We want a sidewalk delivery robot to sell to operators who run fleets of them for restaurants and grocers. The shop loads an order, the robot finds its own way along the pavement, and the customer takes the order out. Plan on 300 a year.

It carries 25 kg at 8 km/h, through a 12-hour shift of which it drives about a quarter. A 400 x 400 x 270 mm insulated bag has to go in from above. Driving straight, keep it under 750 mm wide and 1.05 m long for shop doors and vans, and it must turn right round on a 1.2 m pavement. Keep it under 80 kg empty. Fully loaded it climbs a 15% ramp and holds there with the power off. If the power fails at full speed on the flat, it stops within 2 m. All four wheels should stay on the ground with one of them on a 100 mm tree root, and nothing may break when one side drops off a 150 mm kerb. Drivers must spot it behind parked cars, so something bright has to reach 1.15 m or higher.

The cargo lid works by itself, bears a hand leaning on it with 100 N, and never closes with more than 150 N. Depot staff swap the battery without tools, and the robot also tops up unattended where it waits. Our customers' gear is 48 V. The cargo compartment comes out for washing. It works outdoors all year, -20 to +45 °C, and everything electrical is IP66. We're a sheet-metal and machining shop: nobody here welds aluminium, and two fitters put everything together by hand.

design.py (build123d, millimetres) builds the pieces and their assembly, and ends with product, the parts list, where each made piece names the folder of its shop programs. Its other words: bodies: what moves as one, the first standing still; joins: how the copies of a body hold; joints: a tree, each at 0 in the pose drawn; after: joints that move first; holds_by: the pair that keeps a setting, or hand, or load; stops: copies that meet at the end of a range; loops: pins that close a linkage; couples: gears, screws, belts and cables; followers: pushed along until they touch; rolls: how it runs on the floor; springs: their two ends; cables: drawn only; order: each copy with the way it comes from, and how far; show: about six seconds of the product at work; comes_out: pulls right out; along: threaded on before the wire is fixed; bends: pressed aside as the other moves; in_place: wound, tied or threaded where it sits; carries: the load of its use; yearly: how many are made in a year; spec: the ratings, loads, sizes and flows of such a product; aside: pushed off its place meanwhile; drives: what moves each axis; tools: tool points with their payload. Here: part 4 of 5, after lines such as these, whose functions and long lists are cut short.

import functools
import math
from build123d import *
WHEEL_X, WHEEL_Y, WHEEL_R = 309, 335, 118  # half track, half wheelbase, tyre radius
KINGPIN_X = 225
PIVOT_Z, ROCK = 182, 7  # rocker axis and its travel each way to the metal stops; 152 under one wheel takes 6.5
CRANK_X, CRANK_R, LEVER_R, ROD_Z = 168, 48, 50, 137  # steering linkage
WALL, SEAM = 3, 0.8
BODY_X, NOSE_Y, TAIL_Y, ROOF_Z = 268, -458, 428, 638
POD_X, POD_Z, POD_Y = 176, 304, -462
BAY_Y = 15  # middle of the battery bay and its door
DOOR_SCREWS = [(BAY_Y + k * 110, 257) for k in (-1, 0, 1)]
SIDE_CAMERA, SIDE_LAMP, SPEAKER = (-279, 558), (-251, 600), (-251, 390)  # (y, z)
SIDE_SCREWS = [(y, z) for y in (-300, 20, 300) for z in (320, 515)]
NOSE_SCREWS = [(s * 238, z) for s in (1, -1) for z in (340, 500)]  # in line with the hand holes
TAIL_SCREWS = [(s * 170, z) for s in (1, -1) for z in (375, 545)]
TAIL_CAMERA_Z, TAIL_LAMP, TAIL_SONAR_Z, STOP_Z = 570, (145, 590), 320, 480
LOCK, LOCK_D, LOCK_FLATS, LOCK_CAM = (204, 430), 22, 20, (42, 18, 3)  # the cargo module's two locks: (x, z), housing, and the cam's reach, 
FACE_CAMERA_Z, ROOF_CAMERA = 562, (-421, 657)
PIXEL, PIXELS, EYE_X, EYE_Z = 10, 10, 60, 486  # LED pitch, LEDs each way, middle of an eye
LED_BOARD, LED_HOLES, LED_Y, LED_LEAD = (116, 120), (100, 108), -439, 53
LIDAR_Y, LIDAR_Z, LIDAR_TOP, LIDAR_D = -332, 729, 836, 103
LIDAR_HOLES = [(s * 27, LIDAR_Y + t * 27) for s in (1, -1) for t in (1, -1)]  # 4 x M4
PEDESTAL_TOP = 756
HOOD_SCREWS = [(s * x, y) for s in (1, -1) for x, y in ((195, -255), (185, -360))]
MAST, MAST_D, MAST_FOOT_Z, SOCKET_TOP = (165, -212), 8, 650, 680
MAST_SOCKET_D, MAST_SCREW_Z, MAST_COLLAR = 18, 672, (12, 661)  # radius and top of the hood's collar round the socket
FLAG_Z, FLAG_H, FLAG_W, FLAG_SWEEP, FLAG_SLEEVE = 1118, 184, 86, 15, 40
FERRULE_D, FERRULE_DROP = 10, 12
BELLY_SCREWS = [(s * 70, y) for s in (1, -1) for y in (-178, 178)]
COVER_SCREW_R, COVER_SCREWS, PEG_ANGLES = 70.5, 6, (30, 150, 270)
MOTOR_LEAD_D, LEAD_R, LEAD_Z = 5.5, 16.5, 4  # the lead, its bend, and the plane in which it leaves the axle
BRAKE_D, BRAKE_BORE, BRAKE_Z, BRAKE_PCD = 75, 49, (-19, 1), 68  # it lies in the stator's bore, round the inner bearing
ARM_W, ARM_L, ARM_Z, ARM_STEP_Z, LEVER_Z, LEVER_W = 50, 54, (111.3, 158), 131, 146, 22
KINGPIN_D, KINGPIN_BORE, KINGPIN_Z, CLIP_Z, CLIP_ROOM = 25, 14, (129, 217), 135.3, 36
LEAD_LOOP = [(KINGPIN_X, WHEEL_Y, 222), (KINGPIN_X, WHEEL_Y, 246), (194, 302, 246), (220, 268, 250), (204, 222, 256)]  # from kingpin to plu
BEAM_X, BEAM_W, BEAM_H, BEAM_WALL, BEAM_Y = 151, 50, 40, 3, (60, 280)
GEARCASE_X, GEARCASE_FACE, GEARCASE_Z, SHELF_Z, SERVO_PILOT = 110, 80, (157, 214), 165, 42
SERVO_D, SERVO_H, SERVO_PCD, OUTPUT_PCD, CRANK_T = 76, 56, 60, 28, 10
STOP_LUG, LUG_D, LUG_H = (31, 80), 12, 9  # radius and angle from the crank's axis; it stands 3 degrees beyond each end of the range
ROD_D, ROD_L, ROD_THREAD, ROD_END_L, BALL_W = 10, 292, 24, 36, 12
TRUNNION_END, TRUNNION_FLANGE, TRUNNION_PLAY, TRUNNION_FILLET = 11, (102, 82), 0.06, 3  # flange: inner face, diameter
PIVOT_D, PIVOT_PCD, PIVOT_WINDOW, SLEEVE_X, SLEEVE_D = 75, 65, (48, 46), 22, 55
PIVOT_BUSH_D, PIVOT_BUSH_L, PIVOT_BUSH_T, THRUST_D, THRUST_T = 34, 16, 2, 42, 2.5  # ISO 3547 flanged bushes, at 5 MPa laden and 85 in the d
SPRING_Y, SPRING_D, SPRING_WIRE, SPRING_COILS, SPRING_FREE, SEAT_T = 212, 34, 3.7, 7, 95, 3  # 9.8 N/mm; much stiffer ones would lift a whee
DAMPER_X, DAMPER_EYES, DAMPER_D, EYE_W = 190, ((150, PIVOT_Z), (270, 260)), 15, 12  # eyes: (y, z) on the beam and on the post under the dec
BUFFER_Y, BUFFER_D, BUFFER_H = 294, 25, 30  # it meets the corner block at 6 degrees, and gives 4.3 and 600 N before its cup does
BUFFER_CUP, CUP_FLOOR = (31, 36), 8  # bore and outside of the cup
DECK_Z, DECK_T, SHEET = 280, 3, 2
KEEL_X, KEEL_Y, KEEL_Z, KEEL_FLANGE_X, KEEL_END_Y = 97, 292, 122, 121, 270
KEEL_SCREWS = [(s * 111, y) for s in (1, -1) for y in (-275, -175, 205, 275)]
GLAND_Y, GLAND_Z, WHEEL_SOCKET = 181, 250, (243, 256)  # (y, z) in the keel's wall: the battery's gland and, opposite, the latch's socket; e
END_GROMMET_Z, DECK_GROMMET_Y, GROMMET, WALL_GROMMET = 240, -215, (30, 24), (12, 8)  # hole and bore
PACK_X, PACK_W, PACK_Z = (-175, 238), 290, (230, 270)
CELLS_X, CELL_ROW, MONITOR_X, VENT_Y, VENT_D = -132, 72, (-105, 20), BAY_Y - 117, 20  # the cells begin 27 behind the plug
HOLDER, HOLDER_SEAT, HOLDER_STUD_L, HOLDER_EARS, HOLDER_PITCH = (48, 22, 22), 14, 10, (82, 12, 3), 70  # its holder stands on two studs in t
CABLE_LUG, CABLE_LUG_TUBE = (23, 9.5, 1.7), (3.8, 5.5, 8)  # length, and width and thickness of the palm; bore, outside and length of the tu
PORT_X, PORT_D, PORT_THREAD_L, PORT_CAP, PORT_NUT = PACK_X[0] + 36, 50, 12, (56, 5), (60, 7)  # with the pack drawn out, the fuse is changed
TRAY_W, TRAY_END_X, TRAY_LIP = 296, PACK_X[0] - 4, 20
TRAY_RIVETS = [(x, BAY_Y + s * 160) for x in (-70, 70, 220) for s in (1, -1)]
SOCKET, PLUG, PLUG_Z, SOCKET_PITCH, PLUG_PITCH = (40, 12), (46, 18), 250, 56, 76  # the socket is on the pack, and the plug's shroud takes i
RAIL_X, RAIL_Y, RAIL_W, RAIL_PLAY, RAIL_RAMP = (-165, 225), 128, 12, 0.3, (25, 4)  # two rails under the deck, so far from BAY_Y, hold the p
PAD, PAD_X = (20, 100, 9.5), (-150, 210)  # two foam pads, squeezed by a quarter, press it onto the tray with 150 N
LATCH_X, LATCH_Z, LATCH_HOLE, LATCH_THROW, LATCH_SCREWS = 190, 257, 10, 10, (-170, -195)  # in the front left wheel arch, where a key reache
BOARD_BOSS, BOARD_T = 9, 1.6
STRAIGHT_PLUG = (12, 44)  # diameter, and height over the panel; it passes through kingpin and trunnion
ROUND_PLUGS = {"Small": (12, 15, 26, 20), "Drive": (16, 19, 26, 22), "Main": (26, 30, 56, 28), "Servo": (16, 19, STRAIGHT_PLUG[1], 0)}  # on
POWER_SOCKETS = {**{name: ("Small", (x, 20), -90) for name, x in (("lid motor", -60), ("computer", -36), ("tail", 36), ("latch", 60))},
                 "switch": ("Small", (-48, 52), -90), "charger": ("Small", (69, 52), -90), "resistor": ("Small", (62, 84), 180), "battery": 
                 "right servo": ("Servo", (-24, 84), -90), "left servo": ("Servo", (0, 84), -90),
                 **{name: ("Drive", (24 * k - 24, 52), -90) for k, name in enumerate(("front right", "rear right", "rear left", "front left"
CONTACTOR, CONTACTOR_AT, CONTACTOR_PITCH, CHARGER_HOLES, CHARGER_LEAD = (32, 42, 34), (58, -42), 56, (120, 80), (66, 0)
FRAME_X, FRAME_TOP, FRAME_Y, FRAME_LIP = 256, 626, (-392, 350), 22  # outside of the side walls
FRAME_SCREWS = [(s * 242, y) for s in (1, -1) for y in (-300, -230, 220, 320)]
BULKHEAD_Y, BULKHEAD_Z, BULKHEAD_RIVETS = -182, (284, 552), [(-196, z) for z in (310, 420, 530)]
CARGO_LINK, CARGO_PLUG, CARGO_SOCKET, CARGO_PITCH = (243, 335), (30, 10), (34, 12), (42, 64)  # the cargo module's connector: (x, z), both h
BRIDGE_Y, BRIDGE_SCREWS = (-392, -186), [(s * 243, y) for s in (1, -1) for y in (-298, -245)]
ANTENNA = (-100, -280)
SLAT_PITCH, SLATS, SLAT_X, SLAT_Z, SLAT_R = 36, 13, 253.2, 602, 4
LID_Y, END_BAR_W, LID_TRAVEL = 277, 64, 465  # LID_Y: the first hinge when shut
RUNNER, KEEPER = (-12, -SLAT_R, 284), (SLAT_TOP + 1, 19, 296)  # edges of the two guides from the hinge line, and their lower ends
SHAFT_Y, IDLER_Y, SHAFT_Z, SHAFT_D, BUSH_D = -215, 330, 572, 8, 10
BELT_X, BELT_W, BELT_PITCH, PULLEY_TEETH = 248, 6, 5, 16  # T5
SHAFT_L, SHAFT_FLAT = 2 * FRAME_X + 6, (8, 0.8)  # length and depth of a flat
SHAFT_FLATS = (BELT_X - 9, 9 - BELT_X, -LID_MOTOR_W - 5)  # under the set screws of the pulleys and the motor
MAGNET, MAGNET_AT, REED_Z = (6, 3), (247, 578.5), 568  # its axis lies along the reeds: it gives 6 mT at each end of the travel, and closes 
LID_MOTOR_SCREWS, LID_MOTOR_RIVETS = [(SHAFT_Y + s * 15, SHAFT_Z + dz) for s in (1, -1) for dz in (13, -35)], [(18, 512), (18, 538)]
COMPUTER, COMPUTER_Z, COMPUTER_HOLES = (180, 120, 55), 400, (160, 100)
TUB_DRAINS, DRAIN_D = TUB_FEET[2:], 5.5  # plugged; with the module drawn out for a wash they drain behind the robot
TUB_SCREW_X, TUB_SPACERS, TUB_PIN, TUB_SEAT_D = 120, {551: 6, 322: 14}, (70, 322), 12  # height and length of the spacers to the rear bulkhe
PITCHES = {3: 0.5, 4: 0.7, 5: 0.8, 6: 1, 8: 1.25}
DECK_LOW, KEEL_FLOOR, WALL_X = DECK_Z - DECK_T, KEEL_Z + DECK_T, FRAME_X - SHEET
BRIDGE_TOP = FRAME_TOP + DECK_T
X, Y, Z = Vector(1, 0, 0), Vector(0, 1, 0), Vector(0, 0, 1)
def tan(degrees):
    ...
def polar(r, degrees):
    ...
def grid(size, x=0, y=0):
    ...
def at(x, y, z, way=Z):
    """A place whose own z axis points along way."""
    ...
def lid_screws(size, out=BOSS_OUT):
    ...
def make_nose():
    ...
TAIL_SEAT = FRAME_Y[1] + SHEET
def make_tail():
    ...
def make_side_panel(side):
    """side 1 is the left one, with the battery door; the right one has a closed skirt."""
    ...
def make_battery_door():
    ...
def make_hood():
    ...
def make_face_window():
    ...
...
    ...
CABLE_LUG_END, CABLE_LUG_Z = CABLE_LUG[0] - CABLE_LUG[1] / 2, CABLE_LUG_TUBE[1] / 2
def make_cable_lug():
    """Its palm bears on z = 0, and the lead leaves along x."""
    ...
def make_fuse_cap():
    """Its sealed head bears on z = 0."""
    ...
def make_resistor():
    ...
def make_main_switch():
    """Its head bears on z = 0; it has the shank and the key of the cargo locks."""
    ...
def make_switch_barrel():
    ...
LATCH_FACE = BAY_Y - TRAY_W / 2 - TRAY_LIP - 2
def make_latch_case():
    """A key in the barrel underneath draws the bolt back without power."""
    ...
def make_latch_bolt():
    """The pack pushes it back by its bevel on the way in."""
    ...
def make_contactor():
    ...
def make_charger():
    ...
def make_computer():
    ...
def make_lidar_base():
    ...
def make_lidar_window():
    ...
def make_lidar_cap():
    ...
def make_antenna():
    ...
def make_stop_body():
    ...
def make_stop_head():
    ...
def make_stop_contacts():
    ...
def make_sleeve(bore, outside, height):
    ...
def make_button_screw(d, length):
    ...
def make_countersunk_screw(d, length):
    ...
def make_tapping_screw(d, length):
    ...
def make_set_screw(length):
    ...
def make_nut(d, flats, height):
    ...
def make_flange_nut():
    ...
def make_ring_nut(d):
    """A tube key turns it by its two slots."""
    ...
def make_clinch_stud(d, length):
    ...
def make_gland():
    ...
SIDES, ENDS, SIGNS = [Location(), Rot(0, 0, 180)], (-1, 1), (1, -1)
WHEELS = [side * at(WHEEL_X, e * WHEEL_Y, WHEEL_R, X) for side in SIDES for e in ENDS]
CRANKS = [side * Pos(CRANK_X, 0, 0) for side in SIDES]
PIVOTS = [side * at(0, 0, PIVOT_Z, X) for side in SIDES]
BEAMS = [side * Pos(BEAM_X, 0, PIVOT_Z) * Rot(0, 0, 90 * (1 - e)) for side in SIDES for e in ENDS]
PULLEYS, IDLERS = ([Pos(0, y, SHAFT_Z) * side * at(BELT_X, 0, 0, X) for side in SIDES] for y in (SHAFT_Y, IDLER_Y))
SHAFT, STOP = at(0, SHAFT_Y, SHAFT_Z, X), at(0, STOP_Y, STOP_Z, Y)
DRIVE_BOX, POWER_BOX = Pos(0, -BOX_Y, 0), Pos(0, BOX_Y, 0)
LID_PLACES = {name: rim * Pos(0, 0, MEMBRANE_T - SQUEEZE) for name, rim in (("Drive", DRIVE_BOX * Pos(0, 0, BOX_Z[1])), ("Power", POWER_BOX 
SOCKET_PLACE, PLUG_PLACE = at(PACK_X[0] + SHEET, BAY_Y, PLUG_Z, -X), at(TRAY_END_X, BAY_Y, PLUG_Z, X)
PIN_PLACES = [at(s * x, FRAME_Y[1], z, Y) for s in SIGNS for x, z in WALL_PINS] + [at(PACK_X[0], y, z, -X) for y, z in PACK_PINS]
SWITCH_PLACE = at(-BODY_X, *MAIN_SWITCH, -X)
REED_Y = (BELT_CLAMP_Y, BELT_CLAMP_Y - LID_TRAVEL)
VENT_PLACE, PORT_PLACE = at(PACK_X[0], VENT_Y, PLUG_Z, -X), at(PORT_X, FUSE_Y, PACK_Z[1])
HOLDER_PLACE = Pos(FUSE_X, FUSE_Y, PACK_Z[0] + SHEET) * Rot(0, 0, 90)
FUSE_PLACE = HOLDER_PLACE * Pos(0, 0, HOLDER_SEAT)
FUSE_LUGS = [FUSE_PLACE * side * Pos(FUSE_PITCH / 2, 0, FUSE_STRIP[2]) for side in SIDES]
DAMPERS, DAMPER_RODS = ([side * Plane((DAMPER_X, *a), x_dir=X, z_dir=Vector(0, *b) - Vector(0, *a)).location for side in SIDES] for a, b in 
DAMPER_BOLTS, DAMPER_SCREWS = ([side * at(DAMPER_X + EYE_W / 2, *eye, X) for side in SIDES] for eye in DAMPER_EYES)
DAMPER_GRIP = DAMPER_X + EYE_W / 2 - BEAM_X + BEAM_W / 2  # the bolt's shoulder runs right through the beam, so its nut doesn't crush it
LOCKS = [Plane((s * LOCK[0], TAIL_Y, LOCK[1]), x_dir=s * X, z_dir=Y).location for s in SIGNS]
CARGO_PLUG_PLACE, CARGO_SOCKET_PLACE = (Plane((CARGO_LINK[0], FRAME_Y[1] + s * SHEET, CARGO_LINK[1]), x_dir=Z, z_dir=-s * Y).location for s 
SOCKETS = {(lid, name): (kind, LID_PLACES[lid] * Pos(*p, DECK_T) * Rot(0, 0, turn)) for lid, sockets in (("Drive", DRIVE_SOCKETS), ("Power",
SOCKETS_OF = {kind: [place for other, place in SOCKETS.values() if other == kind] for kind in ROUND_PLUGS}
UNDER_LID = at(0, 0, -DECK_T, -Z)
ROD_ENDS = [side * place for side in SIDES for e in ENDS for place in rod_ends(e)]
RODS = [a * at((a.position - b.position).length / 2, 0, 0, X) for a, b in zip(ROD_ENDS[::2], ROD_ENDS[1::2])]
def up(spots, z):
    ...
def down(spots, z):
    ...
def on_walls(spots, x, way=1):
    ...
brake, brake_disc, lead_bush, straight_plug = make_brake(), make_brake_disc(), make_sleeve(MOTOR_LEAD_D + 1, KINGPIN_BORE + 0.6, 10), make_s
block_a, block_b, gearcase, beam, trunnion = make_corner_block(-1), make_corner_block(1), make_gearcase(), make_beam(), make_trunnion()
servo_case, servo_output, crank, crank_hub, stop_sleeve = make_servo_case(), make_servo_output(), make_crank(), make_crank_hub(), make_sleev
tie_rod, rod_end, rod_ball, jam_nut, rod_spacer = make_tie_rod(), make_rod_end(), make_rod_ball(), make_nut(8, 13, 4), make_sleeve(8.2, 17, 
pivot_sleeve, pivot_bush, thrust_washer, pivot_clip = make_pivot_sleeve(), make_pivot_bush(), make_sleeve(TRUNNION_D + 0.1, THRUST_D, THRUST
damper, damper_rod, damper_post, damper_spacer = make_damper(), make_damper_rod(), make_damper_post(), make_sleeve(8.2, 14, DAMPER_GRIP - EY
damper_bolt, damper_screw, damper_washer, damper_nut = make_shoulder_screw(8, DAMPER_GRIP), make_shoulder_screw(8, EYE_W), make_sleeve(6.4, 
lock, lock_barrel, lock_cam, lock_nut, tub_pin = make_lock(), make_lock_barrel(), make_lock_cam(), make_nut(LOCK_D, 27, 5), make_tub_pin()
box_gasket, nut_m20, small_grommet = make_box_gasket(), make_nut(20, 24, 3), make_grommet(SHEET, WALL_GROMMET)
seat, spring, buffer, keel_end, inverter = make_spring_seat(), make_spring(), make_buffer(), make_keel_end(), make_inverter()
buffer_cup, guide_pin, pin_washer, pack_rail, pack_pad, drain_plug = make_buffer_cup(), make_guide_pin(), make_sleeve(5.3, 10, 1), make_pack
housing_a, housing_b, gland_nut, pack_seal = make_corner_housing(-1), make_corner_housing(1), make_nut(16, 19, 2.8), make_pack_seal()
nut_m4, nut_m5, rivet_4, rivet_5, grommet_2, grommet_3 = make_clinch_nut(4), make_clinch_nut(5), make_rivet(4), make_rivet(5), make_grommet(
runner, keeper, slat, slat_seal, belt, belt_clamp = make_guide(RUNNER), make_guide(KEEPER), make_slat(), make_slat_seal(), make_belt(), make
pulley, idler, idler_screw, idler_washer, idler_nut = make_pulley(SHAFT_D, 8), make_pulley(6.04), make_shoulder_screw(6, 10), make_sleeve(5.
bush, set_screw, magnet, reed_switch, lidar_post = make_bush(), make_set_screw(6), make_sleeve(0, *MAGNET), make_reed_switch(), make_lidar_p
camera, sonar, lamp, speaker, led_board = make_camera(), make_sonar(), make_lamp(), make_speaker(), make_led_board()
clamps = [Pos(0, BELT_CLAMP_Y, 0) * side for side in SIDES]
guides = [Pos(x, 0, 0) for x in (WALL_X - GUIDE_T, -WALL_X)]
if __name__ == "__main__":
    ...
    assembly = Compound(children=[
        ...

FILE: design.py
        *[b * Pos(0, y, BEAM_H / 2) * make_button_screw(6, 16) for b in BEAMS for y in BEAM_SCREWS],  # Beam screw
        *[c * gearcase for c in CRANKS],  # Gearcase
        *[c * Pos(0, 0, SHELF_Z) * servo_case for c in CRANKS],  # Servo case
        *[c * Pos(0, 0, SHELF_Z) * servo_output for c in CRANKS],  # Servo output
        *[c * p * make_countersunk_screw(5, 16) for c in CRANKS for p in down(SERVO_HOLES, GEARCASE_Z[0])],  # Servo screw
        *[c * crank for c in CRANKS],  # Crank
        *[c * crank_hub for c in CRANKS],  # Crank hub
        *[c * p * make_countersunk_screw(5, 25) for c in CRANKS for p in down(OUTPUT_HOLES, LEVER_Z)],  # Crank screw
        *[c * Pos(*polar(*STOP_LUG), GEARCASE_Z[0] - LUG_H) * stop_sleeve for c in CRANKS],  # Stop sleeve
        *[p * tie_rod for p in RODS],  # Tie rod
        *[p * rod_end for p in ROD_ENDS],  # Rod end
        *[p * rod_ball for p in ROD_ENDS],  # Rod end ball
        *[p * at(ROD_END_L, 0, 0, X) * jam_nut for p in ROD_ENDS],  # Jam nut
        *[p * Pos(0, 0, BALL_W / 2) * rod_spacer for p in ROD_ENDS],  # Rod spacer
        *[p * at(0, 0, -BALL_W / 2, -Z) * make_button_screw(8, 25) for p in ROD_ENDS],  # Rod bolt
        *[p * trunnion for p in PIVOTS],  # Trunnion
        *[p * q * make_countersunk_screw(8, 25) for p in PIVOTS for q in down(TRUNNION_HOLES, TRUNNION_FLANGE[0])],  # Trunnion screw
        *[p * pivot_sleeve for p in PIVOTS],  # Pivot sleeve
        *[p * q * pivot_bush for p in PIVOTS for q in (at(0, 0, SLEEVE_X, -Z), at(0, 0, PIVOT_X - PIVOT_BUSH_T))],  # Pivot bush
        *[p * Pos(0, 0, THRUST_X) * thrust_washer for p in PIVOTS],  # Thrust washer
        *[p * Pos(0, 0, THRUST_X) * Rot(0, 0, 180) * pivot_clip for p in PIVOTS],  # Pivot clip
        PIVOTS[0] * make_pivot_tube(),  # Pivot tube-1
        *[p * make_button_screw(5, 12) for p in PIVOT_SCREWS],  # Pivot screw
        *[p * seat for p in up(at_corners(BEAM_X, SPRING_Y), BEAM_TOP) + down(at_corners(BEAM_X, SPRING_Y), DECK_LOW)],  # Spring seat
        *[p * spring for p in up(at_corners(BEAM_X, SPRING_Y), SPRING_Z[0])],  # Spring
        *[p * buffer_cup for p in up(at_corners(BEAM_X, BUFFER_Y), DECK_LOW)],  # Buffer cup
        *[p * buffer for p in up(at_corners(BEAM_X, BUFFER_Y), DECK_LOW - CUP_FLOOR)],  # Buffer
        *[p * make_button_screw(5, 16) for p in up(at_corners(BEAM_X, BUFFER_Y), DECK_Z)],  # Buffer screw
        *[p * damper for p in DAMPERS],  # Damper
        *[p * damper_rod for p in DAMPER_RODS],  # Damper rod
        *[p * damper_bolt for p in DAMPER_BOLTS],  # Damper bolt
        *[p * at(0, 0, -EYE_W, -Z) * damper_spacer for p in DAMPER_BOLTS],  # Damper spacer
        *[p * at(0, 0, -DAMPER_GRIP, -Z) * damper_washer for p in DAMPER_BOLTS],  # Damper washer
        *[p * at(0, 0, -DAMPER_GRIP - 1.6, -Z) * damper_nut for p in DAMPER_BOLTS],  # Damper nut
        *[p * damper_screw for p in DAMPER_SCREWS],  # Damper screw
        *[side * damper_post for side in SIDES],  # Damper post
        *[p * make_button_screw(5, 12) for p in up(POST_SCREWS, DECK_Z)],  # Post screw
        Location() * make_keel(),  # Keel-1
        *[side * keel_end for side in SIDES],  # Keel end
        *[p * at(0, 0, -DECK_T - SHEET, -Z) * nut_m4 for p in END_SCREWS],  # End nut
        *[p * make_button_screw(4, 8) for p in END_SCREWS],  # End screw
        *[side * at(0, KEEL_END_Y + SHEET, END_GROMMET_Z, Y) * grommet_2 for side in SIDES],  # Keel grommet
        *[p * nut_m5 for p in down(KEEL_SCREWS, DECK_LOW - DECK_T) + up(BELLY_SCREWS, KEEL_FLOOR)],  # Keel nut
        PACK_GLAND * make_gland(),  # Battery gland-1

        PACK_GLAND * at(0, 0, -DECK_T, -Z) * nut_m20,  # Battery gland nut-1
        *[p * make_round_socket(16, 19, True) for p in WHEEL_SOCKETS],  # Wheel socket
        *[p * straight_plug for p in WHEEL_SOCKETS],  # Wheel plug
        LATCH_SOCKET * make_round_socket(16, 19, True),  # Latch socket-1
        LATCH_SOCKET * straight_plug,  # Latch plug-1
        *[p * gland_nut for p in WHEEL_SOCKETS + [LATCH_SOCKET]],  # Gland nut
        DRIVE_BOX * make_box(DRIVE_BOSSES),  # Drive box-1
        POWER_BOX * make_box(POWER_BOSSES, CONTACTOR_HOLES),  # Power box-1
        *[p * make_tapping_screw(3.5, 13) for p in down(BOX_SCREWS, KEEL_Z)],  # Box screw
        *[DRIVE_BOX * p * inverter for p in INVERTER_PLACES],  # Inverter board
        POWER_BOX * POWER_PLACE * make_power_board(),  # Power board-1
        *[box * p * make_tapping_screw(2.9, 9.5) for box, spots in ((DRIVE_BOX, DRIVE_BOSSES), (POWER_BOX, POWER_BOSSES)) for p in up(spots, BOARD_Z + BOARD_T)],  # Board screw
        POWER_BOX * Pos(*CONTACTOR_AT, BOARD_Z) * make_contactor(),  # Contactor-1
        *[POWER_BOX * p * make_tapping_screw(3.5, 9.5) for p in up(CONTACTOR_HOLES, BOARD_Z + 2.5)],  # Contactor screw
        LID_PLACES["Drive"] * make_box_lid("Drive"),  # Drive lid-1
        LID_PLACES["Power"] * make_box_lid("Power"),  # Power lid-1
        *[LID_PLACES[name] * box_gasket for name in ("Drive", "Power")],  # Box gasket
        *[p * make_round_socket(*ROUND_PLUGS["Small"][:2]) for p in SOCKETS_OF["Small"]],  # Small socket
        *[p * make_round_socket(*ROUND_PLUGS["Drive"][:2]) for p in SOCKETS_OF["Drive"]],  # Drive socket
        *[p * make_round_socket(*ROUND_PLUGS["Main"][:2]) for p in SOCKETS_OF["Main"]],  # Main socket
        *[p * make_round_socket(*ROUND_PLUGS["Servo"][:2]) for p in SOCKETS_OF["Servo"]],  # Servo socket
        *[p * UNDER_LID * make_ring_nut(ROUND_PLUGS["Small"][0]) for p in SOCKETS_OF["Small"]],  # Small nut
        *[p * UNDER_LID * make_ring_nut(ROUND_PLUGS["Drive"][0]) for p in SOCKETS_OF["Drive"]],  # Drive nut
        *[p * UNDER_LID * make_ring_nut(ROUND_PLUGS["Main"][0]) for p in SOCKETS_OF["Main"]],  # Main nut
        *[p * UNDER_LID * make_ring_nut(ROUND_PLUGS["Servo"][0]) for p in SOCKETS_OF["Servo"]],  # Servo nut
        *[p * straight_plug for p in SOCKETS_OF["Servo"]],  # Servo plug
        *[p * make_angled_plug("Small") for p in SOCKETS_OF["Small"]],  # Small plug
        *[p * make_angled_plug("Drive") for p in SOCKETS_OF["Drive"]],  # Drive plug
        *[p * make_angled_plug("Main") for p in SOCKETS_OF["Main"]],  # Main plug
        LID_PLACES["Eye"] * make_box_lid("Eye"),  # Eye lid-1
        LID_PLACES["Eye"] * make_eye_gasket(),  # Eye gasket-1
        *[place * p * make_tapping_screw(3.5, 13) for name, place in LID_PLACES.items() for p in up(lid_screws(LIDS[name][0]), DECK_T)],  # Lid screw
        Pos(0, 0, KEEL_Z) * make_charger(),  # Charging receiver-1
        *[p * make_button_screw(4, 8) for p in up(grid(CHARGER_HOLES), KEEL_FLOOR)],  # Receiver screw
        Location() * make_deck(),  # Deck-1
        *[p * nut_m5 for p in down(FRAME_SCREWS, DECK_LOW)],  # Deck nut
        *[p * make_button_screw(5, 10) for p in up(KEEL_SCREWS, DECK_Z)],  # Deck screw
        at(0, DECK_GROMMET_Y, DECK_Z) * grommet_3,  # Deck grommet-1
        Location() * make_resistor(),  # Braking resistor-1
        *[p * make_button_screw(4, 12) for p in up(RESISTOR_SCREWS, DECK_Z)],  # Resistor screw
        *[p * make_nut(4, 7, 3.2) for p in down(RESISTOR_SCREWS, DECK_LOW - 3.5)],  # Resistor nut
        Location() * make_battery_tray(),  # Battery tray-1
        *[p * rivet_5 for p in up(TRAY_RIVETS, DECK_Z)],  # Tray rivet
        PLUG_PLACE * make_battery_plug(),  # Battery plug-1
        *[PLUG_PLACE * Pos(s * PLUG_PITCH / 2, 0, SHEET) * make_button_screw(3, 6) for s in SIGNS],  # Plug screw
        *[Pos(0, BAY_Y + s * RAIL_Y, 0) * pack_rail for s in SIGNS],  # Pack rail
        *[p * make_button_screw(4, 8) for p in up(RAIL_HOLES, DECK_Z)],  # Rail screw
        *[Pos(x, BAY_Y, DECK_LOW) * pack_pad for x in PAD_X],  # Pack pad
        Location() * make_latch_case(),  # Latch solenoid-1
        at(LATCH_X, LATCH_FACE, LATCH_Z, Y) * make_latch_bolt(),  # Latch bolt-1
        *[at(LATCH_X, y, DECK_Z) * make_button_screw(4, 8) for y in LATCH_SCREWS],  # Latch screw
        Location() * make_pack_base(),  # Pack base-1
        Location() * make_pack_cover(),  # Pack cover-1
        *[Pos(x, BAY_Y, 0) * side * pack_seal for x, side in zip(PACK_X, SIDES)],  # Pack sealant
        at(LATCH_X, PACK_COVER_Y[0] + SHEET, LATCH_Z, Y) * make_latch_cap(),  # Latch cap-1
        Location() * make_cells(),  # Cell block-1
        Location() * make_battery_monitor(),  # Battery management-1
        SOCKET_PLACE * make_battery_socket(),  # Battery socket-1
        *[SOCKET_PLACE * Pos(s * SOCKET_PITCH / 2, 0, SHEET) * make_button_screw(3, 6) for s in SIGNS],  # Socket screw
        *[p * guide_pin for p in PIN_PLACES],  # Guide pin
        *[p * at(0, 0, -SHEET, -Z) * pin_washer for p in PIN_PLACES[4:]],  # Guide pin washer
        *[p * at(0, 0, -SHEET - (k >= 4), -Z) * make_button_screw(5, 10) for k, p in enumerate(PIN_PLACES)],  # Guide pin screw
        VENT_PLACE * make_vent(),  # Pack vent-1
        VENT_PLACE * at(0, 0, -SHEET, -Z) * nut_m20,  # Vent nut-1
        *[p * make_clinch_stud(4, 12) for p in up(HOLDER_STUDS, PACK_Z[0])],  # Holder stud
        HOLDER_PLACE * make_fuse_holder(),  # Fuse holder-1
        *[HOLDER_PLACE * p * make_terminal_stud() for p in TERMINAL_STUDS],  # Terminal stud
        *[p * make_nut(4, 7, 5) for p in up(HOLDER_STUDS, PACK_Z[0] + SHEET + HOLDER_EARS[2])],  # Stud nut
        FUSE_PLACE * make_main_fuse(),  # Main fuse-1
        *[p * make_cable_lug() for p in FUSE_LUGS],  # Ring terminal
        *[p * Pos(0, 0, CABLE_LUG[2]) * make_flange_nut() for p in FUSE_LUGS],  # Terminal nut
        PORT_PLACE * make_fuse_cap(),  # Holder cap-1
        PORT_PLACE * at(0, 0, -SHEET, -Z) * Rot(0, 0, 30) * make_nut(PORT_D, *PORT_NUT),  # Holder nut-1
        Location() * make_battery_door(),  # Battery door-1
        *[at(PACK_X[1] - SHEET, y, z, -X) * make_sleeve(3.6, 7.5, 1) for y, z in DOOR_SCREWS],  # Door washer
        *[at(PACK_X[1] - SHEET - 1, y, z, -X) * make_tapping_screw(3.5, 13) for y, z in DOOR_SCREWS],  # Door screw
        *[side * housing_a for side in SIDES],  # Corner housing A
        *[side * housing_b for side in SIDES],  # Corner housing B
        *[p * make_tapping_screw(3.5, 19) for p in up(HOUSING_HOLES, DECK_Z)],  # Housing screw
        Location() * make_belly(),  # Belly cover-1
        *[p * make_button_screw(5, 10) for p in down(BELLY_SCREWS, KEEL_Z - WALL)],  # Belly screw
        Location() * make_side_wall(1),  # Left wall-1
        Location() * make_side_wall(-1),  # Right wall-1
        *[p * make_button_screw(5, 10) for p in up(FRAME_SCREWS, DECK_Z + SHEET)],  # Wall screw
        *[p * nut_m4 for p in down(BRIDGE_SCREWS, FRAME_TOP - SHEET)],  # Bridge nut
        Location() * make_front_bulkhead(),  # Front bulkhead-1
        *[p * rivet_4 for p in on_walls(BULKHEAD_RIVETS, FRAME_X)],  # Bulkhead rivet
        Location() * make_rear_bulkhead(),  # Rear bulkhead-1
        CARGO_SOCKET_PLACE * make_blind_socket(CARGO_SOCKET, CARGO_PITCH[1], SHEET),  # Cargo socket-1
        CARGO_PLUG_PLACE * make_blind_plug(CARGO_PLUG, CARGO_PITCH[0]),  # Cargo plug-1
        *[p * Pos(s * pitch / 2, 0, SHEET) * make_button_screw(3, 6) for p, pitch in zip((CARGO_PLUG_PLACE, CARGO_SOCKET_PLACE), CARGO_PITCH) for s in SIGNS],  # Connector screw
        *[p * lock for p in LOCKS],  # Cargo lock
        *[p * lock_barrel for p in LOCKS],  # Lock barrel
        *[p * lock_cam for p in LOCKS],  # Lock cam
        *[p * at(0, 0, -WALL, -Z) * lock_nut for p in LOCKS],  # Lock nut
        *[at(x, FRAME_Y[1], z, -Y) * nut_m5 for x, z in TAIL_SCREWS],  # Tail nut
        Location() * make_lid_seal(),  # Lid seal-1
        Location() * make_bridge(),  # Lidar bridge-1
        *[p * make_button_screw(4, 8) for p in up(BRIDGE_SCREWS, BRIDGE_TOP)],  # Bridge screw
        at(0, BULKHEAD_Y - SHEET, COMPUTER_Z, -Y) * make_computer(),  # Computer-1
        *[at(x, BULKHEAD_Y, z, Y) * make_button_screw(4, 8) for x, z in grid(COMPUTER_HOLES, 0, COMPUTER_Z)],  # Computer screw
        Location() * make_tub(),  # Cargo tub-1
        *[p * drain_plug for p in up(TUB_DRAINS, DECK_Z + WALL)],  # Drain plug
        *[at(x, TAIL_SEAT, z, Y) * nut_m5 for x, z in TUB_SCREWS],  # Tub nut
        *[p * make_sleeve(5.3, 10, min(TUB_SPACERS.values())) for p in TUB_SEATS[:2]],  # Upper tub spacer
        *[p * make_sleeve(5.3, 10, max(TUB_SPACERS.values())) for p in TUB_SEATS[2:]],  # Lower tub spacer
        *[p * at(0, 0, -WALL, -Z) * make_button_screw(5, 16) for p in TUB_SEATS[:2]],  # Upper tub screw
        *[p * at(0, 0, -WALL, -Z) * make_button_screw(5, 25) for p in TUB_SEATS[2:]],  # Lower tub screw
        *[p * tub_pin for p in PIN_SEATS],  # Tub pin
        *[p * at(0, 0, -WALL, -Z) * make_button_screw(5, 10) for p in PIN_SEATS],  # Pin screw
        *[at(s * TUB_PIN[0], BULKHEAD_Y, TUB_PIN[1], Y) * small_grommet for s in SIGNS],  # Pin grommet
        *[g * runner for g in guides],  # Runner
        *[g * keeper for g in guides],  # Keeper
        *[p * make_tapping_screw(2.9, 9.5) for p in on_walls(guide_holes(RUNNER) + guide_holes(KEEPER), FRAME_X)],  # Guide screw
        Pos(0, LID_Y, SLAT_Z) * make_end_bar(),  # End bar-1
        *[Pos(0, LID_Y - k * SLAT_PITCH, SLAT_Z) * slat for k in range(SLATS)],  # Slat
        *[Pos(0, LID_Y - k * SLAT_PITCH, SLAT_Z) * slat_seal for k in range(SLATS)],  # Slat seal
        *[p * belt_clamp for p in clamps],  # Belt clamp
        *[p * make_tapping_screw(2.9, 9.5) for p in up(CLAMP_HOLES, SLAT_Z - 2.5)],  # End bar screw
        clamps[0] * at(MAGNET_AT[0], -MAGNET[1] / 2, MAGNET_AT[1], Y) * magnet,  # Lid magnet-1
        *[at(WALL_X, y, REED_Z, -X) * reed_switch for y in REED_Y],  # Reed switch
        *[Pos(s * BELT_X, 0, 0) * belt for s in SIGNS],  # Belt
        *[p * pulley for p in PULLEYS],  # Pulley
        *[p * idler for p in IDLERS],  # Idler
        *[p * at(0, 0, -5, -Z) * idler_screw for p in IDLERS],  # Idler screw
        *[p * Pos(0, 0, 5) * idler_washer for p in IDLERS],  # Idler washer
        *[p * Pos(0, 0, FRAME_X - BELT_X) * idler_nut for p in IDLERS],  # Idler nut
        SHAFT * make_lid_shaft(),  # Lid shaft-1
        *[p * bush for p in on_walls([(SHAFT_Y, SHAFT_Z)], WALL_X)],  # Shaft bush
        *[p * small_grommet for p in on_walls([LAMP_LEAD], WALL_X, -1)],  # Wall grommet
        *[at(x, SHAFT_Y, SHAFT_Z + SHAFT_D / 2 - SHAFT_FLAT[1] + 6) * set_screw for x in SHAFT_FLATS],  # Set screw
        Location() * make_lid_motor(),  # Lid motor-1
        SHAFT * make_lid_motor_hub(),  # Lid motor hub-1
        Location() * make_motor_bracket(),  # Motor bracket-1
        *[at(SHEET, y, z, X) * make_button_screw(4, 8) for y, z in LID_MOTOR_SCREWS],  # Lid motor screw
        *[at(x, BULKHEAD_Y, z, Y) * rivet_4 for x, z in LID_MOTOR_RIVETS],  # Bracket rivet
        Location() * make_nose(),  # Nose-1
        *[at(x, FRAME_Y[0] + SHEET, z, Y) * make_tapping_screw(3.5, 16) for x, z in NOSE_SCREWS],  # Nose screw
        Location() * make_face_window(),  # Face window-1
        Location() * make_face_mask(),  # Face mask-1
        *[at(s * EYE_X, LED_Y + BOARD_T, EYE_Z, -Y) * led_board for s in SIGNS],  # LED board
        *[at(x, LED_Y + BOARD_T, z, Y) * make_tapping_screw(2.9, 9.5) for s in SIGNS for x, z in grid(LED_HOLES, s * EYE_X, EYE_Z)],  # LED screw
        Location() * make_side_panel(1),  # Left panel-1
        Location() * make_side_panel(-1),  # Right panel-1
        *[p * make_tapping_screw(3.5, 9.5) for p in on_walls(SIDE_SCREWS, WALL_X, -1)],  # Panel screw
        Location() * make_tail(),  # Tail-1
        *[at(x, FRAME_Y[1] + SHEET + WALL, z, Y) * make_button_screw(5, 8) for x, z in TAIL_SCREWS],  # Tail screw
        Location() * make_hood(),  # Hood-1
        *[p * make_tapping_screw(3.5, 13) for p in down(HOOD_SCREWS, FRAME_TOP)],  # Hood screw
        Pos(0, LIDAR_Y, 0) * make_pedestal(),  # Pedestal-1
        Pos(0, LIDAR_Y, LIDAR_Z) * make_lidar_base(),  # Lidar base-1
        Pos(0, LIDAR_Y, PEDESTAL_TOP) * make_lidar_window(),  # Lidar window-1
        Pos(0, LIDAR_Y, LIDAR_TOP) * make_lidar_cap(),  # Lidar cap-1
        *[p * lidar_post for p in up(LIDAR_HOLES, BRIDGE_TOP)],  # Lidar post
        *[p * make_button_screw(4, 10) for p in down(LIDAR_HOLES, FRAME_TOP)],  # Lidar screw
        Pos(*ANTENNA, BRIDGE_TOP) * make_antenna(),  # Antenna-1
        Pos(*MAST, 0) * make_mast_socket(),  # Mast socket-1
        at(*MAST, FRAME_TOP, -Z) * make_button_screw(5, 12),  # Mast screw-1
        Pos(*MAST, MAST_FOOT_Z) * make_sleeve(0, MAST_D - 0.1, FLAG_Z + FLAG_SLEEVE - MAST_FOOT_Z),  # Mast-1
        at(MAST[0], MAST[1] + (MAST_D - 0.1) / 2 + 5, MAST_SCREW_Z, Y) * make_set_screw(5),  # Mast set screw-1
        Pos(*MAST, FLAG_Z - FERRULE_DROP) * make_flag_ferrule(),  # Flag ferrule-1
        Pos(*MAST, FLAG_Z) * make_flag(),  # Flag-1
        *[p * camera for p in on_walls([SIDE_CAMERA], BODY_X) + [at(0, NOSE_Y - 5, FACE_CAMERA_Z, -Y), at(0, *ROOF_CAMERA, -Y), at(0, TAIL_Y, TAIL_CAMERA_Z, Y)]],  # Camera
        *[at(s * POD_X, y, z, way) * sonar for y, z, way in ((POD_Y, POD_Z, -Y), (TAIL_Y, TAIL_SONAR_Z, Y)) for s in SIGNS],  # Ultrasonic sensor
        *[p * lamp for p in on_walls([SIDE_LAMP], BODY_X - WALL)],  # Marker lamp
        *[at(s * TAIL_LAMP[0], TAIL_Y - WALL, TAIL_LAMP[1], Y) * lamp for s in SIGNS],  # Tail lamp
        *[p * speaker for p in on_walls([SPEAKER], BODY_X - WALL)],  # Speaker
        SWITCH_PLACE * make_main_switch(),  # Main switch-1
        SWITCH_PLACE * make_switch_barrel(),  # Switch barrel-1
        SWITCH_PLACE * at(0, 0, -WALL, -Z) * lock_nut,  # Switch nut-1
        STOP * make_stop_body(),  # Stop button body-1
        STOP * make_stop_head(),  # Stop button head-1
        STOP * Pos(0, 0, -WALL - 6) * make_sleeve(22, 29, 6),  # Stop button nut-1
        STOP * make_stop_contacts(),  # Stop button contacts-1
    ])


# ======== The product
SIDE_NAMES, CORNER_NAMES = ("left", "right"), ("front left", "rear left", "rear right", "front right")
CORNER_SIGNS = [(s, s * e) for s in SIGNS for e in ENDS]  # of x and y
LID_RATIO = PULLEY_TEETH * BELT_PITCH / 360
ALU, SHEET_ALU, STAINLESS = "aluminium 6061-T6", "aluminium 5052-H32", "stainless steel 304"
WHITE, BLACK, BLACK_METAL = "#f4f5f6 plastic", "#161718 plastic", "#1a1b1d paint"


def made(material, finish, *names):
    return {name: {"folder": name.lower().replace(" ", "_"), "material": material, "finish": finish} for name in names}


def bought(name, sold_as, material, finish, grams, **more):
    return {name: {"bought": sold_as, "material": material, "finish": finish, "grams": grams, **more}}


def standard(sold_as, *names):
    return {name: {"bought": sold_as} for name in names}


def threads(d, spots, z0, z1, male=False, pitch=None):
    return [{"male": male, "d": d, "pitch": pitch or PITCHES[d], "from": [x, y, z0], "to": [x, y, z1]} for x, y in spots]


def thread(d, a, b):
    return {"male": False, "d": d, "pitch": PITCHES[d], "from": list(a), "to": list(b)}


def of(name, count=1, k=0):
    """The k-th lot of count copies."""
    return [f"{name}-{k * count + n + 1}" for n in range(count)]


def lots(k, counts):
    return [copy for name, count in counts.items() for copy in of(name, count, k)]


def corner_block(k):
    return f"Corner block {'AB'[k % 2]}-{k // 2 + 1}"


def joined(how, copies, *others):
    """Joins the copies in turn to the others, as many to each."""
    return [[copy, others[n * len(others) // len(copies)], how] for n, copy in enumerate(copies)]


def put(copies, way=Z, travel=40):
    return {"put": [copies] if isinstance(copies, str) else copies, "from": list(way), "travel": travel}


def lead(copies, *moves):
    """A way in of several moves, from the place outward."""
    return {"put": [copies] if isinstance(copies, str) else copies, "path": [list(move) for move in moves]}


def group(name, first, *steps):
    return {"group": name, "steps": [{"put": [first] if isinstance(first, str) else first}, *steps]}


def hinge(name, on, place, axis, span=None, moves=None):
    return {"name": name, "type": "hinge", "on": on, "moves": moves or name, "at": list(place), "axis": list(axis), **({"range": list(span)} if span else {})}


def run(body, r, *corners):
    """A stretch of cable through corners, each rounded to r."""
    corners = [Vector(c) for c in corners]
    ways = [(b - a).normalized() for a, b in zip(corners, corners[1:])]
    points = [(corners[0], ways[0])]
    for k in range(1, len(ways)):
        room = min((corners[k] - corners[j]).length * (0.95 if j in (0, len(ways)) else 0.48) for j in (k - 1, k + 1))
        back = min(r * tan(ways[k - 1].get_angle(ways[k]) / 2), room)
        points += [(corners[k] - ways[k - 1] * back, ways[k - 1]), (corners[k] + ways[k] * back, ways[k])]
    return [[body, [round(v, 1) for v in p], [round(v, 2) for v in way]] for p, way in points + [(corners[-1], ways[-1])]]


def cable(d, *corners, body="body", finish="black rubber"):
    return {"d": d, "finish": finish, "through": run(body, 3.5 * d, *corners)}


def to_plug(lid, name, before=20):
    """The last straight stretch of a lead, into its angled plug on a lid."""
    kind, place = SOCKETS[lid, name]
    height, reach = ROUND_PLUGS[kind][2:]
    return [tuple((place * Pos(x, 0, height)).position) for x in (reach + before, reach)]


def pigtail(lid, name, plug, d=3, **more):
    """The loose cores inside a box, from a socket to their plug or stud on a board."""
    start, end = (SOCKETS[lid, name][1] * Pos(0, 0, -8)).position, spot(LID_PLACES[lid], *plug)
    return cable(d, start, (start.X, start.Y, start.Z - 3 * d), (*end, BOARD_TOP + 10 + 3 * d), (*end, BOARD_TOP + 7), **more)


def power_lead(name, *corners, **more):
    """A lead from the front, which takes the lane of its socket."""
    last = to_plug("Power", name)
    return cable(POWER_LEADS[name], *corners, *lane(last[0][0]), *last, **more)


def lane(x):
    """Rearward between the pivot tube and the battery tray."""
    return (x, -50, LANE_Z), (x, 50, LANE_Z)

def motor_leads(k):
    """From the carrier's slot through axle and kingpin, and in a free loop to the wheel's plug; from its socket to the drive box; and the cores in the motor."""
    (sx, sy), arm, name = CORNER_SIGNS[k], f"{CORNER_NAMES[k]} arm", f"{CORNER_NAMES[k]} motor"
    (y, z), sheath, ring_z = WHEEL_SOCKET, LEAD_R + 2, JOINT_RING_Z + BOARD_T / 2

    def in_wheel(*points):
        return [(WHEELS[k] * Pos(*p)).position for p in points]

    def here(*points):
        return [(sx * a, sy * b, c) for a, b, c in points]
    way = run(arm, LEAD_R, *in_wheel((0, sheath, LEAD_Z), (0, 0, LEAD_Z)), *here((KINGPIN_X, WHEEL_Y, WHEEL_R), (KINGPIN_X, WHEEL_Y, KINGPIN_Z[1])))
    way += run("body", LEAD_R, *here(*LEAD_LOOP, (KEEL_X + STRAIGHT_PLUG[1] + 22, y, z), (KEEL_X + STRAIGHT_PLUG[1], y, z)))
    inside = here((KEEL_X - 22, y, z)) if sy < 0 else [*here((KEEL_X - 25, y, z), (80, 190, LANE_Z)), *lane(sx * 87)[::-1], (sx * 87, -120, LANE_Z)]
    cores = [(3, (0, sheath, LEAD_Z + 1), (0, 27, LEAD_Z + 1), (0, 35, ring_z), (0, JOINT_RING_R, ring_z)),
             (1.4, (-2, sheath, LEAD_Z), (-3, 28, LEAD_Z), (-3, 33, 11), (-10, 31.5, 11)), (1.4, (2, sheath, LEAD_Z), (2.5, 30, LEAD_Z + 2), (2.5, 30, BRAKE_Z[1]))]
    return [{"d": MOTOR_LEAD_D, "finish": "black rubber", "through": way}, cable(MOTOR_LEAD_D, *here((KEEL_X - 8, y, z)), *inside, *to_plug("Drive", name, 14)),
            pigtail("Drive", name, MOTOR_PLUGS[k]), *[cable(d, *in_wheel(*points), body=arm) for d, *points in cores]]


def servo_lead(k):
    """Through the trunnion and the pivot tube's window, and in an arch down into its plug."""
    s, name = SIGNS[k], f"{SIDE_NAMES[k]} servo"
    x, y, top = (SOCKETS["Power", name][1] * Pos(0, 0, STRAIGHT_PLUG[1])).position
    way = run(f"{SIDE_NAMES[k]} rocker", 0, (s * (CRANK_X - SERVO_D / 2), 0, PIVOT_Z), (s * PIVOT_X, 0, PIVOT_Z))
    way += run("body", 14, (s * 30, 0, PIVOT_Z), (s * 4, 0, PIVOT_Z), (s * 7, 0, LANE_Z), (s * 7, 50, LANE_Z), (s * 12, TRAY_SIDE + 10, LANE_Z), (x, y - 36, top + 20), (x, y, top + 20), (x, y, top))
    return {"d": POWER_LEADS[name], "finish": "black rubber", "through": way}


def contactor_lead(d, name, x, z, **more):
    (a, b), plug = spot(POWER_BOX, *CONTACTOR_AT), spot(POWER_BOX, *POWER_PLUGS[name])
    way = math.copysign(1, plug[1] - b)
    y = b + way * CONTACTOR[1] / 2
    return cable(d, (a + x, y, BOARD_Z + z), (a + x, y + way * 20, BOARD_Z + z), (*plug, BOARD_Z + z), (*plug, BOARD_TOP + 7), **more)


def under_the_track(x):
    """From the nose round the deck's edge, clear of the shutter, and up to the computer."""
    return (x, -400, 330), (x, -400, END_GROMMET_Z), (x, DECK_GROMMET_Y - 3, END_GROMMET_Z), (x, DECK_GROMMET_Y - 3, COMPUTER_LOW)


def along_the_wall(z):
    """From the cargo module's socket forward beside the tub, and through the left hand hole."""
    x = CARGO_LINK[0]
    return (x, FRAME_Y[1] - SHEET - 14, z), (x, -150, z), (x - 20, -175, z), (x - 20, -250, z)


def tail_lead(d, z, *corners, **more):
    """A lead in the tail, to the back of the cargo module's plug."""
    return cable(d, *corners, (CARGO_LINK[0], 385, CARGO_LINK[1] + z), (CARGO_LINK[0], TAIL_SEAT + 14, CARGO_LINK[1] + z), body="cargo module", **more)


def under_the_deck(x, name, y=DECK_GROMMET_Y + 6):
    """From the nose down through the deck, and over the drive box's plugs to the lane of the named socket."""
    to = POWER_SOCKETS[name][1][0]
    return (x, y, 310), (x, y, 240), (to, -170, 240), (to, -142, LANE_Z)


def wheel_steps(k):
    out, name, n = CORNER_SIGNS[k][0] * X, CORNER_NAMES[k], k + 1
    bearings = list(zip(of("Wheel bearing inner ring", 2, k), of("Wheel bearing outer ring", 2, k)))
    return [
        group(f"{name} stator", f"Axle-{n}", put(f"Stator carrier-{n}", out), put([f"Brake-{n}", f"Brake disc-{n}"], -out, 70), put(of("Brake screw", 3, k), out), put(f"Lead seal-{n}", -out),
              put([f"Motor stator-{n}", f"Motor winding-{n}"], out), put(f"Encoder reader-{n}", out), put(list(bearings[0]), out), put(list(bearings[1]), -out, 70)),
        group(f"{name} cover", f"Outer cover-{n}", put(f"Encoder ring-{n}", -out)),
        group(f"{name} wheel", f"Rim-{n}", put(f"Motor rotor-{n}", -out), put(f"Tyre-{n}", -out, 60), put(f"Cover O-ring-{2 * k + 1}", out), put(f"@{name} cover", out), put(of("Cover screw", COVER_SCREWS, 2 * k), out),
              put(f"@{name} stator", -out, 60), put(f"Cover O-ring-{2 * k + 2}", -out, 60), put(f"Inner cover-{n}", -out, 70), put(of("Cover screw", COVER_SCREWS, 2 * k + 1), -out, 60), put(f"Wheel seal-{n}", -out, 60), put(f"Hub cap-{n}", out)),
        group(f"{name} arm", f"Arm-{n}", put(f"Kingpin-{n}"), put(f"Circlip-{n}", -Z)),
        group(f"{name} skid", f"Axle clamp-{n}", put(f"Skid pad-{n}", -Z), put(f"Skid-{n}", -Z)),
        group(f"{name} rod", f"Tie rod-{n}", *[put(copies, -(ROD_ENDS[j] * Pos(1, 0, 0)).position + ROD_ENDS[j].position) for j in (2 * k, 2 * k + 1) for copies in (f"Jam nut-{j + 1}", [f"Rod end-{j + 1}", f"Rod end ball-{j + 1}"])])]


def corner_steps(k):
    (sx, sy), name, n = CORNER_SIGNS[k], CORNER_NAMES[k], k + 1
    lower, upper = ([f"Kingpin bearing outer ring-{j}", f"Kingpin bearing inner ring-{j}"] for j in (2 * k + 1, 2 * k + 2))
    return [put(f"Beam-{n}", sy * Y, 60), put(corner_block(k), sy * Y, 60), put(of("Beam screw", 4, k)), put(f"Spring seat-{n}"), put(lower, -Z), put(f"Kingpin seal-{2 * k + 1}", -Z), put(f"@{name} arm", -Z, 80),
            put(upper), put(f"Seal sleeve-{n}"), put(f"Kingpin seal-{2 * k + 2}"), put(f"Kingpin nut-{n}"),
            put(of("Rod spacer", 2, k), -Z, 60), put(f"@{name} rod", -Z, 60), put(of("Rod bolt", 2, k), -Z, 60), put(f"@{name} wheel", sx * X, 60), put(f"@{name} skid", -Z, 120), put(of("Clamp screw", 4, k), -Z, 120), put(f"Lead bush-{n}")]


def side_steps(k):
    out, name, n = SIGNS[k] * X, SIDE_NAMES[k], k + 1
    return [
        group(f"{name} rocker", f"Gearcase-{n}", put(f"Stop sleeve-{n}", -Z), put(f"Trunnion-{n}", -out), put(of("Trunnion screw", 4, k), -out, 120), lead([f"Servo case-{n}", f"Servo output-{n}"], Z * 6.5, out * 90),
              put(of("Servo screw", 4, k), -Z), put(f"Crank hub-{n}", -Z), put(f"Crank-{n}", -Z), put(of("Crank screw", 4, k), -Z), *corner_steps(2 * k), *corner_steps(2 * k + 1),
              put(f"Damper spacer-{n}", out), put([f"Damper-{n}", f"Damper rod-{n}"], Z, 100), put(f"Damper bolt-{n}", out, 70), put(f"Damper washer-{n}", -out), put(f"Damper nut-{n}", -out)),
        group(f"{name} bushes", f"Pivot sleeve-{n}", put(f"Pivot bush-{2 * k + 1}", -out), put(f"Pivot bush-{2 * k + 2}", out)),
        group(f"keel end {n}", f"Keel end-{n}", put(of("End nut", 2, 2 * k), -X), put(of("End nut", 2, 2 * k + 1), X), put(f"Keel grommet-{n}", SIGNS[k] * Y)),
        group(f"{name} wall", f"{name.title()} wall-1", put(of("Bridge nut", 2, k), -Z, 15), put(of("Guide pin", 2, k), Y), put(of("Guide pin screw", 2, k), -Y),
              put([f"Runner-{n}", f"Keeper-{n}"], -out), put(of("Guide screw", len(guide_holes(RUNNER) + guide_holes(KEEPER)), k), out), put([f"Shaft bush-{n}", f"Wall grommet-{n}"], -out),
              put(f"Idler washer-{n}", -out), put(f"Idler-{n}", -out), put(f"Idler screw-{n}", -out), put(f"Idler nut-{n}", out), *[put(of("Reed switch", 2), -out), put("Cargo socket-1", -Y), put(of("Connector screw", 2, 1), Y)] * (k == 0)),
        group(f"{name} panel", f"{name.title()} panel-1", put([f"Camera-{n}", f"Marker lamp-{n}", f"Speaker-{n}"], -out), *[put(["Main switch-1", "Switch barrel-1"], out, 60), put("Switch nut-1", -out, 60)] * k)]


def panel_steps(k, out):
    """The frame is still open at both ends, so the driver stands across it."""
    return [put(f"@{SIDE_NAMES[k]} panel", out, 60), put(of("Panel screw", len(SIDE_SCREWS), k), -out)]


def lid_steps(k, way):
    name = list(LID_PLACES)[k]
    return [put("Eye gasket-1" if name == "Eye" else f"Box gasket-{k + 1}", way), put("Eye lid-1" if name == "Eye" else f"@{name} lid", way), put(of("Lid screw", 8, k), way)]


def on_lid(lid, part, kinds=ROUND_PLUGS):
    """The sockets, the nuts or the plugs on one lid."""
    return [f"{kind} {part}-{n + 1}" for kind in kinds for n, key in enumerate(key for key in SOCKETS if SOCKETS[key][0] == kind) if key[0] == lid]


def both(step):
    return [s for k in (0, 1) for s in step(k, SIGNS[k] * X)]


BOARD_TOP, CELL_LEAD_Z, TRAY_SIDE = BOARD_Z + BOARD_T, PACK_Z[0] + SHEET + 24, BAY_Y + TRAY_W / 2
FUSE_IN, FUSE_OUT = ((p * Pos(CABLE_LUG_END, 0, CABLE_LUG_Z)).position for p in FUSE_LUGS)  # the leads are crimped in and sleeved
ANGLED = [kind for kind, (*_, reach) in ROUND_PLUGS.items() if reach]
LANE_Z, COMPUTER_LOW, COMPUTER_Y = (PIVOT_Z + PIVOT_D / 2 + TRAY_Z) / 2, COMPUTER_Z - COMPUTER[1] / 2, BULKHEAD_Y - 22
MOTOR = "frameless outer-rotor brushless motor 128 x 24, 27 slots, 30 poles, 48 V 150 W, 7 N m, 24 peak, with Hall sensors and thermistor"
ENCODER, SERVO = "magnetic ring encoder 48 x 56, 4096 counts, 5 V", "steering servo actuator 76 x 56, 48 V 100 W, back-drivable 36:1 planetary, 24 N m, 60 peak, with absolute encoder and CAN driver, IP67"
TAPER, ROD_END = "taper roller bearing 32005, 25 x 47 x 15", "rod end ISO 12240-4 series K, bore 8, tapped M8"
BRAKE = "spring-applied brake 75 x 20, bore 49, 8 N m, released by 12 V, 18 W to pull in and 1.5 W to hold"
DAMPER = "hydraulic damper 15 x 6, stroke 30, bushed eyes 8, 8 N s/mm both ways, relief at 800 N"
CARGO_LOCK = "keyed quarter-turn lock, size 22, grip 80, cam 42, IP66"
FUSE_HOLDER = "bolt-down fuse holder for a MIDI fuse, 58 V DC 150 A, two M5 studs 30 apart"
WHEEL_LINK = "keyed push-pull motor connector 12 mm, 60 V, 3 x 20 A and 10 x 2 A, IP67, panel socket and moulded plug"
LATCH_LINK = "keyed push-pull connector 12 mm, 60 V, 2 x 5 A, IP67, panel socket and moulded plug"
LID_LINKS = {"Small": "keyed circular connector M12, 60 V, 16 A with 4 poles or 4 A with 8, IP67, panel socket with flat and lock nut, and angled plug",
             "Drive": "keyed circular connector M16, 60 V, 3 x 20 A and 10 x 2 A, IP67, panel socket with flat and lock nut, and angled plug",
             "Main": "keyed circular connector M26, 60 V, 2 x 80 A and 4 x 2 A, IP67, panel socket with flat and lock nut, and angled plug",
             "Servo": "keyed push-pull connector 12 mm, 60 V, 2 x 10 A and 2 x 2 A, IP67, panel socket with flat and lock nut, and moulded plug"}
PACK_LINK = "blind-mate battery connector 60 V 80 A with four late-mating signal contacts, keyed, floating, with flange seal, IP67"
KEY_SWITCH = "panel key switch 22 mm, 3 positions, maintained, 2 NO, 24 V 1 A, potted, with flying lead, IP67"
LID_MOTOR, LATCH = "worm gear motor 12 V 15 W, 100 rpm, 0.65 N m, 58 x 40, self-locking, hollow shaft 8, IP66", "solenoid bolt latch 12 V 8 W, stroke 10, bevelled, spring locked, with key release, IP67"
LIDAR, STOP_BUTTON = "spinning lidar 103 x 108, 32 beams, 60 m, 12 V 10 W, IP67", "emergency stop button 22 mm, 30 mm head, twist release, 2 NC in a sealed block, IP66"
RACE = "bearing steel 100Cr6"

product = {
    "name": "Four-wheeled sidewalk delivery robot",
    "yearly": 300,
    "pieces": {
        **made("ASA", WHITE, "Nose", "Tail", "Hood", "Left panel", "Right panel", "Battery door"),
        **made("ASA", BLACK, "Face mask", "Hub cap", "Corner housing A", "Corner housing B"),
        **made(ALU, BLACK_METAL, "Rim", "Outer cover", "Inner cover", "Arm", "Corner block A", "Corner block B", "Gearcase"),
        **made(ALU, "aluminium", "Stator carrier", "Pivot tube", "Pivot sleeve", "Damper post", "Tub pin", "Buffer cup"),
        **made(SHEET_ALU, BLACK_METAL, "Keel", "Keel end", "Deck", "Battery tray", "Left wall", "Right wall"),
        **made(SHEET_ALU, "aluminium", "Pack base", "Pack cover", "Front bulkhead", "Lidar bridge", "Motor bracket"), **made(SHEET_ALU, "#f4f5f6 paint", "Rear bulkhead"),
        **made("alloy steel 42CrMo4", "zinc steel", "Axle", "Kingpin"), **made("alloy steel 42CrMo4", "nickel", "Trunnion"),
        **made("structural steel S355", "blackened steel", "Axle clamp", "Crank", "Skid"),
        **made(STAINLESS, "stainless steel", "Tie rod", "Lid shaft", "Seal sleeve", "Guide pin"), **made("spring steel", BLACK_METAL, "Spring"),
        **made("aluminium 6063-T6", "#cfd3d9 paint", "Slat", "End bar"),
        **made("acetal (POM)", BLACK, "Runner", "Keeper", "Pack rail"),
        **made("FR4", "green plastic", "Inverter board", "Power board"),
        **made("FR4", BLACK, "LED board"), **made("rubber NR", "black rubber", "Tyre", "Skid pad"), **made("ASA", "#303639 plastic", "Belly cover"), **made("PP", "#b4b8bc plastic", "Cargo tub"),
        **made("PC", "clear", "Face window"), **made("ASA", "#f5100f plastic", "Flag"), **made("aluminium 6063-T6", BLACK_METAL, "Flag ferrule"),
        **made(ALU, "#b4bfc6 paint", "Pedestal"), **made(ALU, "#f4f5f6 paint", "Mast socket"), **made(ALU, BLACK_METAL, "Beam"),
        **made("PA6-GF30", BLACK, "Spring seat"), **made("PA12", "grey plastic", "Belt clamp"), **made(ALU, "aluminium", "Crank hub"),
        **made("PC-ABS V0", "#4a4f55 plastic", "Drive box", "Power box"), **made(SHEET_ALU, "aluminium", *[f"{name} lid" for name in LIDS]), **made("rubber EPDM", "black rubber", "Box gasket", "Eye gasket"),
        **bought("Lead bush", "split EPDM cable bush for a bore of 14, bore 6.5, 10 long", "rubber", "black rubber", 1.5), **bought("Lead seal", "silicone cable seal for a bore of 9 and a cable of 5.5, 10 long", "silicone", "black rubber", 0.6),
        **bought("Brake", BRAKE, "steel and copper", "zinc steel", 305, threads=threads(3, BRAKE_HOLES, BRAKE_Z[1], BRAKE_Z[1] - 6)), **bought("Brake disc", BRAKE, "steel with friction linings", "dark grey paint", 20),
        **{name: piece for kind, sold_as in (("Wheel", WHEEL_LINK), ("Latch", LATCH_LINK)) for name, piece in {
            **bought(f"{kind} socket", sold_as, "brass", "nickel", 20, threads=threads(16, [(0, 0)], -DECK_T, 14, True, 1.5)), **bought(f"{kind} plug", sold_as, "pa6", "black plastic", 9)}.items()},
        **{name: piece for (kind, sold_as), grams in zip(LID_LINKS.items(), ((12, 2, 12), (20, 2.5, 20), (60, 5, 60), (20, 2.5, 9))) for name, piece in {
            **bought(f"{kind} socket", sold_as, "brass", "nickel", grams[0], threads=[t for ends in [(0, -8)] + [(4, 14)] * (kind in ANGLED) for t in threads(ROUND_PLUGS[kind][0], [(0, 0)], *ends, True, 1)]),
            **bought(f"{kind} nut", sold_as, "brass", "nickel", grams[1], threads=threads(ROUND_PLUGS[kind][0], [(0, 0)], 0, 3, pitch=1)),
            **bought(f"{kind} plug", sold_as, "pa6", "black plastic", grams[2], threads=threads(ROUND_PLUGS[kind][0], [(0, 0)] * (kind in ANGLED), 7, 14, pitch=1))}.items()},
        **bought("Main switch", KEY_SWITCH, "zinc", "chrome", 55, threads=threads(LOCK_D, [(0, 0)], -1, -20, True, 1.5)), **bought("Switch barrel", KEY_SWITCH, "zinc", "chrome", 17),
        **bought("Switch nut", KEY_SWITCH, "zinc", "zinc steel", 8, threads=threads(LOCK_D, [(0, 0)], 0, 5, pitch=1.5)),
        **bought("Damper", DAMPER, "steel", BLACK_METAL, 85), **bought("Damper rod", DAMPER, "steel", "chrome", 30), **bought("Damper spacer", "spacer sleeve 8.2 x 14 x 8", "aluminium", "aluminium", 2),
        **bought("Damper bolt", "shoulder bolt ISO 7379, shoulder 8 x 70, thread M6", "stainless steel", "stainless steel", 35, threads=threads(6, [(0, 0)], -DAMPER_GRIP, -DAMPER_GRIP - 11, True)),
        **bought("Damper screw", "shoulder bolt ISO 7379, shoulder 8 x 12, thread M6", "stainless steel", "stainless steel", 12, threads=threads(6, [(0, 0)], -EYE_W, -EYE_W - 11, True)),
        **bought("Braking resistor", "aluminium-housed braking resistor 4.7 ohm, bears 150 W and 750 W for 5 s, potted, IP67", "aluminium", "aluminium", 175),
        **bought("Pack vent", "battery vent M20x1.5 with breathing membrane and sealing ring, bursts open at 0.1 bar, IP67", "pa6", "black plastic", 6, threads=threads(VENT_D, [(0, 0)], 0, -8, True, 1.5)),
        **{name: bought(name, "hex lock nut M20x1.5, 24 across flats, 3 high", "brass", "nickel", 4.6, threads=threads(20, [(0, 0)], 0, 3, pitch=1.5))[name] for name in ("Vent nut", "Battery gland nut")},
        **bought("Fuse holder", FUSE_HOLDER, "pa6-gf30", "black plastic", 20), **bought("Terminal stud", FUSE_HOLDER, "steel", "zinc steel", 4.4, threads=threads(5, [(0, 0)], 0, HOLDER_STUD_L, True)),
        **bought("Main fuse", "MIDI bolt-down fuse 58 V DC 60 A, breaks 1000 A, for M5 studs 30 apart", "tinned copper in pa6", "black plastic", 4),
        **bought("Ring terminal", "bare ring terminal 6 mm2, M5", "copper, tinned", "tin", 2.2),
        **bought("Terminal nut", "serrated flange nut M5, class 8, zinc plated, DIN 6923", "steel, class 8", "zinc steel", 2.1, threads=threads(5, [(0, 0)], 0, 5)),
        **bought("Holder cap", "screw plug M50x1.5 for a cable entry to EN 60423, slotted, with O-ring, IP68", "pa6-gf30", "black plastic", 22, threads=threads(PORT_D, [(0, 0)], 0, -PORT_THREAD_L, True, 1.5)),
        **bought("Holder nut", "hex lock nut M50x1.5, 60 across flats, 7 high", "pa6-gf30", "black plastic", 11, threads=threads(PORT_D, [(0, 0)], 0, PORT_NUT[1], pitch=1.5)),
        **bought("Door washer", "bonded sealing washer 3.6 x 7.5 x 1", "stainless steel", "stainless steel", 0.2), **bought("Guide pin washer", "bonded sealing washer 5.3 x 10 x 1", "stainless steel", "stainless steel", 0.4),
        **bought("Pack pad", "self-adhesive pad 100 x 20 x 9.5 of polyurethane foam, 38 kPa at 25 %, faced with PTFE film", "foam", "black rubber", 5),
        **bought("Drain plug", "pull-tab plug for a hole of 5.5, food-grade silicone", "silicone", "grey rubber", 0.4),
        **bought("Battery gland", "cable gland M20 x 1.5, cable 7 to 13 mm, nylon, IP68", "pa6", "black plastic", 9, threads=threads(20, [(0, 0)], 0, -8, True, 1.5)),
        **bought("Cargo lock", CARGO_LOCK, "zinc", "chrome", 95, threads=threads(LOCK_D, [(0, 0)], -1, -20, True, 1.5)), **bought("Lock nut", CARGO_LOCK, "zinc", "zinc steel", 8, threads=threads(LOCK_D, [(0, 0)], 0, 5, pitch=1.5)),
        **bought("Lock barrel", CARGO_LOCK, "zinc", "chrome", 55), **bought("Lock cam", CARGO_LOCK, "zinc steel", "zinc steel", 18),
        **{f"Cargo {half}": bought(half, f"blind-mate connector 24 V 5 A, 8 poles and a coaxial contact, keyed, floating, IP67, {half}", "pa6", "black plastic", 18, threads=threads(3, [(s * pitch / 2, 0) for s in SIGNS], 0, -5))[half]
           for half, pitch in zip(("plug", "socket"), CARGO_PITCH)},
